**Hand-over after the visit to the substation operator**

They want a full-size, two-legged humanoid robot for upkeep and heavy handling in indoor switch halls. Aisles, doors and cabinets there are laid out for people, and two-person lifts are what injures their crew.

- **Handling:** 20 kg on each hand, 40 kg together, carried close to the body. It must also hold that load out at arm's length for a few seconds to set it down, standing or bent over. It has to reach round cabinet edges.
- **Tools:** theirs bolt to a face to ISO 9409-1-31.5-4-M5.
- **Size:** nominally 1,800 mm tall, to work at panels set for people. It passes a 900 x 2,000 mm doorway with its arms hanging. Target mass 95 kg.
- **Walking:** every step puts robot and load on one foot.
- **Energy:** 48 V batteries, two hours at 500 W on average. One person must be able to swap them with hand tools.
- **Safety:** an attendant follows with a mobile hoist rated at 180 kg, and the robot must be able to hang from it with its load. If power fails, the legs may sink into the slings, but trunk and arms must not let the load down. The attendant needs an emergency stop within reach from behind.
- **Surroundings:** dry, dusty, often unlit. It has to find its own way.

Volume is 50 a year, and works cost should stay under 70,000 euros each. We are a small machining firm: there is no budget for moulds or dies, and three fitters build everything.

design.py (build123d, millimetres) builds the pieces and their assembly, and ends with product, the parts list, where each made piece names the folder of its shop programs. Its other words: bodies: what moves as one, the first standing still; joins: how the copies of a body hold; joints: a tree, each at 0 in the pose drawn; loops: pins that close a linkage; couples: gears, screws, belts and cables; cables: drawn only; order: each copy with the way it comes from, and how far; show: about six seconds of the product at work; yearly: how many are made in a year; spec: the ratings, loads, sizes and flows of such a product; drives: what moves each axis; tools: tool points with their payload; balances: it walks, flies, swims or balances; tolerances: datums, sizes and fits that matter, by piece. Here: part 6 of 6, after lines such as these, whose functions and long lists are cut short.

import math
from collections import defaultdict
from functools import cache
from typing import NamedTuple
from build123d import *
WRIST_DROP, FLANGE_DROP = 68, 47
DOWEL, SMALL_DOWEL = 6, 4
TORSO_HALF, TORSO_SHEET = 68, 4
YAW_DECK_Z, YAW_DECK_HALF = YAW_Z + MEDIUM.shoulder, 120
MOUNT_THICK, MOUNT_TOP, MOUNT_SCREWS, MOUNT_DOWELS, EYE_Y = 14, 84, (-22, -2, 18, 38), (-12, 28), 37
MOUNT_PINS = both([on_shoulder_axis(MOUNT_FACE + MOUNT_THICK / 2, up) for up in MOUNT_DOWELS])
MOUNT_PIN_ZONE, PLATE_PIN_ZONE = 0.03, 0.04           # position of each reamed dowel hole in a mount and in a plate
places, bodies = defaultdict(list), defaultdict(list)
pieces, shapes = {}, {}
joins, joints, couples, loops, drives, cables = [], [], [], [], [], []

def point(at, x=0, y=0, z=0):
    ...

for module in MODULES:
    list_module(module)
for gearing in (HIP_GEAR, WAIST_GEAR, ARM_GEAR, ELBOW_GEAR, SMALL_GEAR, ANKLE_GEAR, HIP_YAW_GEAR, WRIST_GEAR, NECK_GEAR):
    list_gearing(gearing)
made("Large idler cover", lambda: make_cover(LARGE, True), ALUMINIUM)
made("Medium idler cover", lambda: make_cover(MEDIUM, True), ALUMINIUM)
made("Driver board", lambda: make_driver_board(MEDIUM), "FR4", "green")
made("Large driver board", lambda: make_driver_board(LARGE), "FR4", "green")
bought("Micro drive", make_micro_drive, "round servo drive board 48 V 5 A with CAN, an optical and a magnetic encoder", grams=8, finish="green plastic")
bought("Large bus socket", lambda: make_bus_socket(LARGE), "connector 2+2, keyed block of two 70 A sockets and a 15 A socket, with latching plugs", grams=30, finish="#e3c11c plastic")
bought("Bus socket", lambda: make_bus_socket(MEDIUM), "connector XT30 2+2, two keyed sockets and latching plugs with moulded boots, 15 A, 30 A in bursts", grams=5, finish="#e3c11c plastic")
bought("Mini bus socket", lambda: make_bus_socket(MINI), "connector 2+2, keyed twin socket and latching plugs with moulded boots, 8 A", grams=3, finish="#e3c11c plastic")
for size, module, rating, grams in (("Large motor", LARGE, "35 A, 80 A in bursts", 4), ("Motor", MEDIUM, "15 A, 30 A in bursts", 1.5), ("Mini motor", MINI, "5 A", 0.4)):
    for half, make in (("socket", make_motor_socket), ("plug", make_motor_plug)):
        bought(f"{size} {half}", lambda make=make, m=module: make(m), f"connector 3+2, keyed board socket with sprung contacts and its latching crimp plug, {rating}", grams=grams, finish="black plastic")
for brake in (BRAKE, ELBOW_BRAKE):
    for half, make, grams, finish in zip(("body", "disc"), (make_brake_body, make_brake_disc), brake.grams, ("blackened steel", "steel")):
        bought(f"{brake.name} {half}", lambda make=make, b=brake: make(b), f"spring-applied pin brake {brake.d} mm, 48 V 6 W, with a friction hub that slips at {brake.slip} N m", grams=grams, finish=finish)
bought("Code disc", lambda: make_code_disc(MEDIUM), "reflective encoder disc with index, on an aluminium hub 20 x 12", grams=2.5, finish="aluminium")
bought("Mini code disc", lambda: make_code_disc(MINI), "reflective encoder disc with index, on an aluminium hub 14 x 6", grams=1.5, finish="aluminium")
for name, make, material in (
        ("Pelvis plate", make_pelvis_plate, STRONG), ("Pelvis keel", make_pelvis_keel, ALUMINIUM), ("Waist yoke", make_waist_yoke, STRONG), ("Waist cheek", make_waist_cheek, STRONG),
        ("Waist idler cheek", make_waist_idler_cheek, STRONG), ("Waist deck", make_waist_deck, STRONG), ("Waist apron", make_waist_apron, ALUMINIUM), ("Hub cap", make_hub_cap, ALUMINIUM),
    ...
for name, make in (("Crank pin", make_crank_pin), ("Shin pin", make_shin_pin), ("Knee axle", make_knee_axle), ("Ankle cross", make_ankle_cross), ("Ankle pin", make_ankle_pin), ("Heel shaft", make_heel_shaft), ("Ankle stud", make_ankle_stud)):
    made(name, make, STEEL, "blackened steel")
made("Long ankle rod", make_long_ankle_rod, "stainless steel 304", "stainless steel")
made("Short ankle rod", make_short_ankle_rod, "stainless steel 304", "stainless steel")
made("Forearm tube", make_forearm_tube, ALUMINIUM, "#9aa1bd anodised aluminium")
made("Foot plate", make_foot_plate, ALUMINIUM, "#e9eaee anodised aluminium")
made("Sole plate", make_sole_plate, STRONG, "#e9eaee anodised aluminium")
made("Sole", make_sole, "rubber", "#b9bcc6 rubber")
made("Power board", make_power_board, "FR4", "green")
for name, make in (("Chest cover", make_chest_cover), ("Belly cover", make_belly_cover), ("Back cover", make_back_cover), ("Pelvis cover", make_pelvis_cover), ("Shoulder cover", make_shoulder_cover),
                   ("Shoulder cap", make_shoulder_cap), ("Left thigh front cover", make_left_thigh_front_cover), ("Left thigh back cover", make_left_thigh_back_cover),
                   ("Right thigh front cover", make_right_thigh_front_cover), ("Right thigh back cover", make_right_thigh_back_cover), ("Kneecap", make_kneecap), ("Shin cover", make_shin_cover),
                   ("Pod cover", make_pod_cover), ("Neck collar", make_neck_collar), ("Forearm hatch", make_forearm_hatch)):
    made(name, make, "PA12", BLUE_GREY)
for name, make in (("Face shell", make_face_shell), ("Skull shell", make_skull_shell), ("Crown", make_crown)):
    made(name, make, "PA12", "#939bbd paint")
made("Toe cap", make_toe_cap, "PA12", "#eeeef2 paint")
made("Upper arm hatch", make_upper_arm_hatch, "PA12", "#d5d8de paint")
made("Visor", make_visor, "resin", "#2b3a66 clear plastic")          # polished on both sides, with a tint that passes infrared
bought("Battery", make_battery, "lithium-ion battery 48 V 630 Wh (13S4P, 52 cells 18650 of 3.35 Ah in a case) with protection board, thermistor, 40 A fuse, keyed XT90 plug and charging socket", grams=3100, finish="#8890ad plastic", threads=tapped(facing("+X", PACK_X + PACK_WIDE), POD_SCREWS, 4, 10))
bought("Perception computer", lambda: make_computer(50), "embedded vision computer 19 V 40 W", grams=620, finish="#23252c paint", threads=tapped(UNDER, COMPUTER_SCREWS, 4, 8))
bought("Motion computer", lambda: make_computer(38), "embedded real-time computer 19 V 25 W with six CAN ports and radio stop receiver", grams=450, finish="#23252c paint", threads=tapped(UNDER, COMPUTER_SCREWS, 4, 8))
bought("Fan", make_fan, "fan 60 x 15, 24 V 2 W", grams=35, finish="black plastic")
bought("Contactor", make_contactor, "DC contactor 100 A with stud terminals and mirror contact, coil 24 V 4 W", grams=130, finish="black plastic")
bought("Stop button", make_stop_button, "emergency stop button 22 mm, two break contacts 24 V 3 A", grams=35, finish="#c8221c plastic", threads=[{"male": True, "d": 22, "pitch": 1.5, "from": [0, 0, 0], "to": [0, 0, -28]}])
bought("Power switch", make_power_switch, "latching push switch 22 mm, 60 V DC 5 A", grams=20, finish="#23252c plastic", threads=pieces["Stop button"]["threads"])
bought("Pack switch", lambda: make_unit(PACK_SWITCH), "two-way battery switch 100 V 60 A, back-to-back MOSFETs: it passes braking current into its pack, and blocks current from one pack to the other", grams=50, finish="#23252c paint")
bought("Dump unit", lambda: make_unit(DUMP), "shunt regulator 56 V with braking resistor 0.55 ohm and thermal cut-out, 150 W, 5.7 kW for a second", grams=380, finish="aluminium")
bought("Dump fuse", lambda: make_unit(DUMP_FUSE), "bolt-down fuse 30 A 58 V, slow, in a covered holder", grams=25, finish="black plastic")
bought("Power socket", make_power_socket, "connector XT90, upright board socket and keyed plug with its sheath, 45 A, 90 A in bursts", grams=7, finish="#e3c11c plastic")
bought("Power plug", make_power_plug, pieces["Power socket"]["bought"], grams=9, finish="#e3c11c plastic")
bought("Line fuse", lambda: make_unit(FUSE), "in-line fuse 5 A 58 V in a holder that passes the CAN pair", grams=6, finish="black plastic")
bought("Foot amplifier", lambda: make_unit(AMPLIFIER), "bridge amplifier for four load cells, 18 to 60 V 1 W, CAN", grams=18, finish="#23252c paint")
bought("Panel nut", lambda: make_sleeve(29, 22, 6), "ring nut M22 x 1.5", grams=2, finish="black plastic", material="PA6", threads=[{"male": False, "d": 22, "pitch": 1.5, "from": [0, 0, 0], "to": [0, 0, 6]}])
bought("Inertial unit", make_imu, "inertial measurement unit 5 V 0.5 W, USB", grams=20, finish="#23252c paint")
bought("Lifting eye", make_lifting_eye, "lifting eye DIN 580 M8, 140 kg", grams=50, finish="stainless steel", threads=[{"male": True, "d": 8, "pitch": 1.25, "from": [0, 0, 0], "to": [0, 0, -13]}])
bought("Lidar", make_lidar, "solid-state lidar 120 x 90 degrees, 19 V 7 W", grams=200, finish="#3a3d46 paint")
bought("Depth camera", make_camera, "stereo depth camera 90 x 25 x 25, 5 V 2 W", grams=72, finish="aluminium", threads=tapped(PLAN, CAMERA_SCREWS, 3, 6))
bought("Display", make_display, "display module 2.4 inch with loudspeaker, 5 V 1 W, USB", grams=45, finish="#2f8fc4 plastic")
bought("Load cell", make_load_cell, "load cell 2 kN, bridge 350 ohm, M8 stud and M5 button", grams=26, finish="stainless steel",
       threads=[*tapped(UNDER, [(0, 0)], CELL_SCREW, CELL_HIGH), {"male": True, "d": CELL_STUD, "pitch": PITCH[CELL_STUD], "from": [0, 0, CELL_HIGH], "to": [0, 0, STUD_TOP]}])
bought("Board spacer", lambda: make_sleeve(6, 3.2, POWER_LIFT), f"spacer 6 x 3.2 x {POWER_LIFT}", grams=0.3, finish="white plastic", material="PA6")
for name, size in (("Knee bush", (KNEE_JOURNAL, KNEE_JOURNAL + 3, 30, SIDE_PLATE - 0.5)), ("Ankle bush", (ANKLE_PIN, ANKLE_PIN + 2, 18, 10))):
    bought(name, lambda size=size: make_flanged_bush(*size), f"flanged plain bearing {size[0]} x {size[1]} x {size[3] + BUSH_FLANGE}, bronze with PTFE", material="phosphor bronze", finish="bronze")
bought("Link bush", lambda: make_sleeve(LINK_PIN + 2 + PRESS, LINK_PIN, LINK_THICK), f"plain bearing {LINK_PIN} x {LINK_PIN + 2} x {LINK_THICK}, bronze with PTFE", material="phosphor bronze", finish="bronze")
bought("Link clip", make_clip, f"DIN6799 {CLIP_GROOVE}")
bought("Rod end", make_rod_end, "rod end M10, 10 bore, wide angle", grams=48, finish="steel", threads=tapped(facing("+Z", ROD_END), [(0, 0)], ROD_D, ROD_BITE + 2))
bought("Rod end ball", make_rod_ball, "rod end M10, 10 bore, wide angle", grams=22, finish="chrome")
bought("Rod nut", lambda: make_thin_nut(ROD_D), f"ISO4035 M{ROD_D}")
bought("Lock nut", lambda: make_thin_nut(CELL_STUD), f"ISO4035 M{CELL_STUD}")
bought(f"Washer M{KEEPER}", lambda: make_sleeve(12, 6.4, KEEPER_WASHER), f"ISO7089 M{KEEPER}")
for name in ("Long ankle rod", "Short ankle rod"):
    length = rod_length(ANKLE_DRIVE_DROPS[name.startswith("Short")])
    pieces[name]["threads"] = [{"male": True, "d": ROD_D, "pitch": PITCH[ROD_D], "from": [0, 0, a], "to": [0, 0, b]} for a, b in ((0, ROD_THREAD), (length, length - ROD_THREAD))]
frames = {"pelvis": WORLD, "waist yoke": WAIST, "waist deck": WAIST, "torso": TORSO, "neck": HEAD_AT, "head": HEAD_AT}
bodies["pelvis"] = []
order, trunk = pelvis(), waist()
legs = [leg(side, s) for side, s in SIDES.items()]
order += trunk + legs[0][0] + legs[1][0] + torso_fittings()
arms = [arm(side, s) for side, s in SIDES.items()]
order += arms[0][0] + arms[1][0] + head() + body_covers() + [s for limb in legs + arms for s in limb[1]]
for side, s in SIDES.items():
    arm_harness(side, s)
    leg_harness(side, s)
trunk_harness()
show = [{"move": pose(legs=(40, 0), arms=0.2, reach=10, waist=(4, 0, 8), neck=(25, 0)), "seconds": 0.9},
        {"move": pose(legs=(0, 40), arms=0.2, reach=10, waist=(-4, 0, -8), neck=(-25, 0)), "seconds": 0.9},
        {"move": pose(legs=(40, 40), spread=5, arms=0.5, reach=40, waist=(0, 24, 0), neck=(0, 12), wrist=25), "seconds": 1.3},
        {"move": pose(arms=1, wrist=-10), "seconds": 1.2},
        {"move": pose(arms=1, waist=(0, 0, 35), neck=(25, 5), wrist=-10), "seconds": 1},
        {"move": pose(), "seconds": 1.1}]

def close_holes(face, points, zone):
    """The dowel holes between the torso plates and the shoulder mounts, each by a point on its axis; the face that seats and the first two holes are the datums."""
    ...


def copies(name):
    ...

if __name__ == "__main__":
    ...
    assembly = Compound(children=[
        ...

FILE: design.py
        *copies("Battery"),  # Battery
        *copies("Battery tray"),  # Battery tray
        *copies("Bearing 6802 inner ring"),  # Bearing 6802 inner ring
        *copies("Bearing 6802 outer ring"),  # Bearing 6802 outer ring
        *copies("Bearing 6803 inner ring"),  # Bearing 6803 inner ring
        *copies("Bearing 6803 outer ring"),  # Bearing 6803 outer ring
        *copies("Bearing 688 inner ring"),  # Bearing 688 inner ring
        *copies("Bearing 688 outer ring"),  # Bearing 688 outer ring
        *copies("Bearing 6904 inner ring"),  # Bearing 6904 inner ring
        *copies("Bearing 6904 outer ring"),  # Bearing 6904 outer ring
        *copies("Belly cover"),  # Belly cover
        *copies("Board spacer"),  # Board spacer
        *copies("Bore retaining ring 16.8"),  # Bore retaining ring 16.8
        *copies("Bore retaining ring 24.8"),  # Bore retaining ring 24.8
        *copies("Bore retaining ring 26.8"),  # Bore retaining ring 26.8
        *copies("Brake body"),  # Brake body
        *copies("Brake disc"),  # Brake disc
        *copies("Bus socket"),  # Bus socket
        *copies("Button screw M10x16"),  # Button screw M10x16
        *copies("Button screw M3x5"),  # Button screw M3x5
        *copies("Button screw M3x8"),  # Button screw M3x8
        *copies("Button screw M4x10"),  # Button screw M4x10
        *copies("Button screw M4x12"),  # Button screw M4x12
        *copies("Button screw M4x14"),  # Button screw M4x14
        *copies("Button screw M4x20"),  # Button screw M4x20
        *copies("Button screw M4x22"),  # Button screw M4x22
        *copies("Button screw M4x30"),  # Button screw M4x30
        *copies("Button screw M4x6"),  # Button screw M4x6
        *copies("Button screw M4x8"),  # Button screw M4x8
        *copies("Button screw M5x10"),  # Button screw M5x10
        *copies("Button screw M5x14"),  # Button screw M5x14
        *copies("Button screw M5x16"),  # Button screw M5x16
        *copies("Button screw M6x10"),  # Button screw M6x10
        *copies("Button screw M6x16"),  # Button screw M6x16
        *copies("Button screw M6x50"),  # Button screw M6x50
        *copies("Button screw M8x22"),  # Button screw M8x22
        *copies("Cable clamp 10"),  # Cable clamp 10
        *copies("Cable clamp 7"),  # Cable clamp 7
        *copies("Cap screw M2.5x10"),  # Cap screw M2.5x10
        *copies("Cap screw M2.5x12"),  # Cap screw M2.5x12
        *copies("Cap screw M2.5x6"),  # Cap screw M2.5x6
        *copies("Cap screw M2x40"),  # Cap screw M2x40
        *copies("Cap screw M2x5"),  # Cap screw M2x5
        *copies("Cap screw M2x50"),  # Cap screw M2x50
        *copies("Cap screw M3x12"),  # Cap screw M3x12
        *copies("Cap screw M3x18"),  # Cap screw M3x18
        *copies("Cap screw M3x25"),  # Cap screw M3x25
        *copies("Cap screw M3x35"),  # Cap screw M3x35
        *copies("Cap screw M3x55"),  # Cap screw M3x55
        *copies("Cap screw M3x60"),  # Cap screw M3x60
        *copies("Cap screw M3x65"),  # Cap screw M3x65
        *copies("Cap screw M3x70"),  # Cap screw M3x70
        *copies("Cap screw M4x10"),  # Cap screw M4x10
        *copies("Cap screw M4x12"),  # Cap screw M4x12
        *copies("Cap screw M4x14"),  # Cap screw M4x14
        *copies("Cap screw M4x35"),  # Cap screw M4x35
        *copies("Cap screw M4x40"),  # Cap screw M4x40
        *copies("Cap screw M4x45"),  # Cap screw M4x45
        *copies("Cap screw M5x12"),  # Cap screw M5x12
        *copies("Cap screw M5x14"),  # Cap screw M5x14
        *copies("Cap screw M5x16"),  # Cap screw M5x16
        *copies("Cap screw M5x18"),  # Cap screw M5x18
        *copies("Cap screw M5x22"),  # Cap screw M5x22
        *copies("Cap screw M5x45"),  # Cap screw M5x45
        *copies("Cap screw M6x16"),  # Cap screw M6x16
        *copies("Cap screw M6x18"),  # Cap screw M6x18
        *copies("Cap screw M6x20"),  # Cap screw M6x20
        *copies("Cap screw M6x22"),  # Cap screw M6x22
        *copies("Cap screw M6x25"),  # Cap screw M6x25
        *copies("Cap screw M6x45"),  # Cap screw M6x45
        *copies("Chest cover"),  # Chest cover
        *copies("Clamp spacer 16"),  # Clamp spacer 16
        *copies("Clamp spacer 22"),  # Clamp spacer 22
        *copies("Code disc"),  # Code disc
        *copies("Contactor"),  # Contactor
        *copies("Crank pin"),  # Crank pin
        *copies("Crown"),  # Crown
        *copies("Depth camera"),  # Depth camera
        *copies("Display"),  # Display
        *copies("Dowel 4x12"),  # Dowel 4x12
        *copies("Dowel 4x14"),  # Dowel 4x14
        *copies("Dowel 4x18"),  # Dowel 4x18
        *copies("Dowel 4x20"),  # Dowel 4x20
        *copies("Dowel 5x18"),  # Dowel 5x18
        *copies("Dowel 6x16"),  # Dowel 6x16
        *copies("Dowel 6x20"),  # Dowel 6x20
        *copies("Dowel 6x50"),  # Dowel 6x50
        *copies("Driver board"),  # Driver board
        *copies("Dump fuse"),  # Dump fuse
        *copies("Dump unit"),  # Dump unit
        *copies("Elbow barrel"),  # Elbow barrel
        *copies("Elbow brake body"),  # Elbow brake body
        *copies("Elbow brake disc"),  # Elbow brake disc
        *copies("Elbow cap"),  # Elbow cap
        *copies("Elbow circular spline"),  # Elbow circular spline
        *copies("Elbow end shield"),  # Elbow end shield
        *copies("Elbow flexspline"),  # Elbow flexspline
        *copies("Elbow housing"),  # Elbow housing
        *copies("Elbow lip seal"),  # Elbow lip seal
        *copies("Elbow output bearing inner ring"),  # Elbow output bearing inner ring
        *copies("Elbow output bearing outer ring"),  # Elbow output bearing outer ring
        *copies("Elbow rear cover"),  # Elbow rear cover
        *copies("Elbow rotor shaft"),  # Elbow rotor shaft
        *copies("Elbow wave generator"),  # Elbow wave generator
        *copies("Encoder magnet 3"),  # Encoder magnet 3
        *copies("Encoder magnet 4"),  # Encoder magnet 4
        *copies("Encoder pin 3x50"),  # Encoder pin 3x50
        *copies("Encoder pin 3x80"),  # Encoder pin 3x80
        *copies("Encoder pin 4x100"),  # Encoder pin 4x100
        *copies("Encoder pin 4x75"),  # Encoder pin 4x75
        *copies("Encoder pin 4x85"),  # Encoder pin 4x85
        *copies("Encoder pin 4x95"),  # Encoder pin 4x95
        *copies("Face shell"),  # Face shell
        *copies("Fan"),  # Fan
        *copies("Foot amplifier"),  # Foot amplifier
        *copies("Foot plate"),  # Foot plate
        *copies("Forearm grommet"),  # Forearm grommet
        *copies("Forearm hatch"),  # Forearm hatch
        *copies("Forearm tube"),  # Forearm tube
        *copies("Front plate"),  # Front plate
        *copies("Head frame"),  # Head frame
        *copies("Heel block"),  # Heel block
        *copies("Heel shaft"),  # Heel shaft
        *copies("Hip roll bracket"),  # Hip roll bracket
        *copies("Hip yaw bracket"),  # Hip yaw bracket
        *copies("Hip yaw cycloid discs"),  # Hip yaw cycloid discs
        *copies("Hip yaw eccentric"),  # Hip yaw eccentric
        *copies("Hip yaw lip seal"),  # Hip yaw lip seal
        *copies("Hip yaw output bearing inner ring"),  # Hip yaw output bearing inner ring
        *copies("Hip yaw output bearing outer ring"),  # Hip yaw output bearing outer ring
        *copies("Hip yaw pin ring"),  # Hip yaw pin ring
        *copies("Hub cap"),  # Hub cap
        *copies("Inertial unit"),  # Inertial unit
        *copies("Inner thigh plate"),  # Inner thigh plate
        *copies("Instep block"),  # Instep block
        *copies("Knee axle"),  # Knee axle
        *copies("Knee bush"),  # Knee bush
        *copies("Knee crank"),  # Knee crank
        *copies("Knee link"),  # Knee link
        *copies("Knee ring"),  # Knee ring
        *copies("Knee spacer"),  # Knee spacer
        *copies("Kneecap"),  # Kneecap
        *copies("Large bus socket"),  # Large bus socket
        *copies("Large cycloid discs"),  # Large cycloid discs
        *copies("Large driver board"),  # Large driver board
        *copies("Large eccentric"),  # Large eccentric
        *copies("Large end shield"),  # Large end shield
        *copies("Large housing"),  # Large housing
        *copies("Large idler cover"),  # Large idler cover
        *copies("Large lip seal"),  # Large lip seal
        *copies("Large motor plug"),  # Large motor plug
        *copies("Large motor socket"),  # Large motor socket
        *copies("Large output bearing inner ring"),  # Large output bearing inner ring
        *copies("Large output bearing outer ring"),  # Large output bearing outer ring
        *copies("Large pin ring"),  # Large pin ring
        *copies("Large rear cover"),  # Large rear cover
        *copies("Large rotor"),  # Large rotor
        *copies("Large rotor shaft"),  # Large rotor shaft
        *copies("Large stator"),  # Large stator
        *copies("Large thermal pad"),  # Large thermal pad
        *copies("Left elbow lever"),  # Left elbow lever
        *copies("Left thigh back cover"),  # Left thigh back cover
        *copies("Left thigh front cover"),  # Left thigh front cover
        *copies("Left wrist lever"),  # Left wrist lever
        *copies("Lidar"),  # Lidar
        *copies("Lifting eye"),  # Lifting eye
        *copies("Line fuse"),  # Line fuse
        *copies("Link bush"),  # Link bush
        *copies("Link clip"),  # Link clip
        *copies("Load cell"),  # Load cell
        *copies("Lock nut"),  # Lock nut
        *copies("Long ankle rod"),  # Long ankle rod
        *copies("Medium circular spline"),  # Medium circular spline
        *copies("Medium end shield"),  # Medium end shield
        *copies("Medium flexspline"),  # Medium flexspline
        *copies("Medium housing"),  # Medium housing
        *copies("Medium idler cover"),  # Medium idler cover
        *copies("Medium lip seal"),  # Medium lip seal
        *copies("Medium output bearing inner ring"),  # Medium output bearing inner ring
        *copies("Medium output bearing outer ring"),  # Medium output bearing outer ring
        *copies("Medium rear cover"),  # Medium rear cover
        *copies("Medium rotor"),  # Medium rotor
        *copies("Medium rotor shaft"),  # Medium rotor shaft
        *copies("Medium stator"),  # Medium stator
        *copies("Medium wave generator"),  # Medium wave generator
        *copies("Micro drive"),  # Micro drive
        *copies("Mini bus socket"),  # Mini bus socket
        *copies("Mini circular spline"),  # Mini circular spline
        *copies("Mini code disc"),  # Mini code disc
        *copies("Mini end shield"),  # Mini end shield
        *copies("Mini flexspline"),  # Mini flexspline
        *copies("Mini housing"),  # Mini housing
        *copies("Mini lip seal"),  # Mini lip seal
        *copies("Mini motor plug"),  # Mini motor plug
        *copies("Mini motor socket"),  # Mini motor socket
        *copies("Mini output bearing inner ring"),  # Mini output bearing inner ring
        *copies("Mini output bearing outer ring"),  # Mini output bearing outer ring
        *copies("Mini rear cover"),  # Mini rear cover
        *copies("Mini rotor"),  # Mini rotor
        *copies("Mini rotor shaft"),  # Mini rotor shaft
        *copies("Mini stator"),  # Mini stator
        *copies("Mini wave generator"),  # Mini wave generator
        *copies("Motion computer"),  # Motion computer
        *copies("Motor plug"),  # Motor plug
        *copies("Motor socket"),  # Motor socket
        *copies("Neck collar"),  # Neck collar
        *copies("Neck post"),  # Neck post
        *copies("O-ring 32x1"),  # O-ring 32x1
        *copies("O-ring 42x1"),  # O-ring 42x1
        *copies("O-ring 63x1"),  # O-ring 63x1
        *copies("O-ring 64x1"),  # O-ring 64x1
        *copies("O-ring 92x1"),  # O-ring 92x1
        *copies("Outer thigh plate"),  # Outer thigh plate
        *copies("Pack switch"),  # Pack switch
        *copies("Panel nut"),  # Panel nut
        *copies("Pelvis cover"),  # Pelvis cover
        *copies("Pelvis keel"),  # Pelvis keel
        *copies("Pelvis plate"),  # Pelvis plate
        *copies("Perception computer"),  # Perception computer
        *copies("Pod cover"),  # Pod cover
        *copies("Power board"),  # Power board
        *copies("Power plug"),  # Power plug
        *copies("Power socket"),  # Power socket
        *copies("Power switch"),  # Power switch
        *copies("Right elbow lever"),  # Right elbow lever
        *copies("Right thigh back cover"),  # Right thigh back cover
        *copies("Right thigh front cover"),  # Right thigh front cover
        *copies("Right wrist lever"),  # Right wrist lever
        *copies("Rod end"),  # Rod end
        *copies("Rod end ball"),  # Rod end ball
        *copies("Rod nut"),  # Rod nut
        *copies("Shaft retaining ring 14.2"),  # Shaft retaining ring 14.2
        *copies("Shaft retaining ring 16.2"),  # Shaft retaining ring 16.2
        *copies("Shaft retaining ring 7.2"),  # Shaft retaining ring 7.2
        *copies("Shaft seal 15"),  # Shaft seal 15
        *copies("Shaft seal 17"),  # Shaft seal 17
        *copies("Shaft seal 8"),  # Shaft seal 8
        *copies("Shin"),  # Shin
        *copies("Shin cover"),  # Shin cover
        *copies("Shin pin"),  # Shin pin
        *copies("Short ankle rod"),  # Short ankle rod
        *copies("Shoulder bracket"),  # Shoulder bracket
        *copies("Shoulder cap"),  # Shoulder cap
        *copies("Shoulder cover"),  # Shoulder cover
        *copies("Shoulder flange"),  # Shoulder flange
        *copies("Shoulder lever"),  # Shoulder lever
        *copies("Shoulder mount"),  # Shoulder mount
        *copies("Side web"),  # Side web
        *copies("Skull shell"),  # Skull shell
        *copies("Small circular spline"),  # Small circular spline
        *copies("Small end shield"),  # Small end shield
        *copies("Small flexspline"),  # Small flexspline
        *copies("Small housing"),  # Small housing
        *copies("Small lip seal"),  # Small lip seal
        *copies("Small output bearing inner ring"),  # Small output bearing inner ring
        *copies("Small output bearing outer ring"),  # Small output bearing outer ring
        *copies("Small rear cover"),  # Small rear cover
        *copies("Small rotor"),  # Small rotor
        *copies("Small rotor shaft"),  # Small rotor shaft
        *copies("Small stator"),  # Small stator
        *copies("Small wave generator"),  # Small wave generator
        *copies("Sole"),  # Sole
        *copies("Sole plate"),  # Sole plate
        *copies("Stop button"),  # Stop button
        *copies("Thermal pad"),  # Thermal pad
        *copies("Thigh post"),  # Thigh post
        *copies("Toe cap"),  # Toe cap
        *copies("Tool flange"),  # Tool flange
        *copies("Top deck"),  # Top deck
        *copies("Upper arm grommet"),  # Upper arm grommet
        *copies("Upper arm hatch"),  # Upper arm hatch
        *copies("Upper arm tube"),  # Upper arm tube
        *copies("V-ring 3"),  # V-ring 3
        *copies("V-ring 4"),  # V-ring 4
        *copies("Visor"),  # Visor
        *copies("Waist apron"),  # Waist apron
        *copies("Waist cheek"),  # Waist cheek
        *copies("Waist cycloid discs"),  # Waist cycloid discs
        *copies("Waist deck"),  # Waist deck
        *copies("Waist eccentric"),  # Waist eccentric
        *copies("Waist housing"),  # Waist housing
        *copies("Waist idler cheek"),  # Waist idler cheek
        *copies("Waist lip seal"),  # Waist lip seal
        *copies("Waist output bearing inner ring"),  # Waist output bearing inner ring
        *copies("Waist output bearing outer ring"),  # Waist output bearing outer ring
        *copies("Waist pin ring"),  # Waist pin ring
        *copies("Waist yoke"),  # Waist yoke
        *copies("Washer M6"),  # Washer M6
        *copies("Wave washer 16"),  # Wave washer 16
        *copies("Wave washer 24"),  # Wave washer 24
        *copies("Wave washer 26"),  # Wave washer 26
        *copies("Wrist bracket"),  # Wrist bracket
        *copies("Wrist circular spline"),  # Wrist circular spline
        *copies("Wrist end shield"),  # Wrist end shield
        *copies("Wrist flexspline"),  # Wrist flexspline
        *copies("Wrist housing"),  # Wrist housing
        *copies("Wrist lip seal"),  # Wrist lip seal
        *copies("Wrist output bearing inner ring"),  # Wrist output bearing inner ring
        *copies("Wrist output bearing outer ring"),  # Wrist output bearing outer ring
        *copies("Wrist rear cover"),  # Wrist rear cover
        *copies("Wrist rotor"),  # Wrist rotor
        *copies("Wrist rotor shaft"),  # Wrist rotor shaft
        *copies("Wrist stator"),  # Wrist stator
        *copies("Wrist wave generator"),  # Wrist wave generator
        *copies("Yaw deck"),  # Yaw deck
    ])

product = {
    "name": "Full-size bipedal humanoid robot",
    "yearly": 50,
    "pieces": {name: pieces[name] for name in sorted(places)},
    "bodies": bodies,
    "joins": joins,
    "joints": joints,
    "loops": loops,
    "couples": couples,
    "drives": drives,
    "balances": True,
    "tools": [{"on": f"Tool flange-{k + 1}", "at": point(frames[f"{side} tool flange"], 0, 0, -FLANGE_DROP), "payload_kg": 20} for k, side in enumerate(("left", "right"))],
    "spec": {"grams": 95000, "volts": 48, "watts": 500, "run_hours": 2, "size": [750, None, 1800], "mates": [["Tool flange-1", "PCD 31.5"]]},
    "tolerances": {**{plate: close_holes((0, YAW_DECK_Z, 0), [(*p, TORSO_SHEET / 2) for p in MOUNT_PINS], PLATE_PIN_ZONE) for plate in ("Front plate", "Back plate")},
                   "Shoulder mount": close_holes((-MOUNT_THICK / 2, TORSO_HALF, sum(MOUNT_DOWELS) / 2), [(-MOUNT_THICK / 2, s * (TORSO_HALF - SMALL_DOWEL), up) for s in (1, -1) for up in MOUNT_DOWELS], MOUNT_PIN_ZONE)},
    # Rails
    #   48 V packs: two, 40 A fuse each, 630 Wh each, each through its two-way pack switch, which passes braking current and keeps one pack from charging the other; 10 mm cables (6 mm2) with XT90 plugs to the power board.
    #   48 V drives: through two 100 A contactors in series, on 7 mm cores (16 mm2) with ring lugs; a relay and a resistor bridge the second one while the drives charge.
    #     Each leg: 60 A fuse, 70 A plugs and a 10 mm trunk to hip roll, hip pitch and knee; hip yaw and the two ankle drives on 7 mm branches (1.5 mm2), each behind a 15 A fuse on a large driver board.
    #     Each arm and the waist: 15 A fuse and 7 mm cable; neck: 3 A fuse and 4 mm cable; wrists and foot amplifiers: a 5 A line fuse where the cable drops to 4 mm.
    #     The motion computer holds each chain's mean current under its fuse; plugs and fuses bear twice that for a second.
    #     Braking energy goes back into the packs. With full packs or open contactors the dump unit takes it, 5.7 kW at 56 V, which is more than both knees give at their peak;
    #     it hangs on the drives' side of the contactors, by a 7 mm cable through a slow 30 A fuse, which a shorted regulator's 87 A opens, and it has its own thermal cut-out.
    #   19 V, 5 A: converter on the power board, behind a 5 A fuse and the power switch (4 mm cable), ahead of the contactors; both computers, and from the perception computer the lidar.
    #   5 V: the computers' USB ports; from the motion computer the inertial unit (3 mm cable), from the perception computer the depth camera (4 mm) and the display (3 mm).
    #   24 V, 1 A: converter on the power board, behind the same switch; the coils of both contactors and of the relay, and both fans.
    #   12 V and 3.3 V: converters on each driver board; gate drivers, controller, encoders and CAN.
    # Drivers and inputs
    #   Each motor: the board in its own module, by a latching plug for its three phases and its thermistor, in a socket that is soldered into the board. Large: 25 A from the bus, 55 A and 75 A in a phase at the peak; medium and small: 12 A and 30 A; wrists and neck: a 5 A micro drive.
    #   Each module: on its limb's chain of 48 V and CAN. A pair is ended with 120 ohms on the power board and by the jumper of its last drive, and runs on to the motion computer in one 7 mm cable.
    #   Each brake (waist, shoulders, arm yaw, elbows): the 48 V brake socket of its module's driver board, by a pair inside the housing; it closes without power, and holds 547 N m at waist roll and pitch, 320 at waist yaw, shoulders and arm yaw, and 192 at the elbows.
    #   Both encoders of each joint: chips on the underside of its driver board, an optical one over the rotor's code disc and a magnetic one over the output's magnet.
    #   Load cells: a 2 mm lead each to the foot's amplifier, which hangs on the lower ankle module's second socket.
    #   Stop button: 4 mm cable to the power board; each of its two contacts lies in the supply of one contactor's coil, the second also in the relay's. It cuts every drive and leaves the computers on.
    #   Contactors: a switch for each coil on the power board, worked by the motion computer, which reads their mirror contacts and both stop channels; a 4 mm cable each.
    #   Fans: a 3 mm cable each from the power board.
    "cables": cables,
    "show": show,
    "order": order,
}
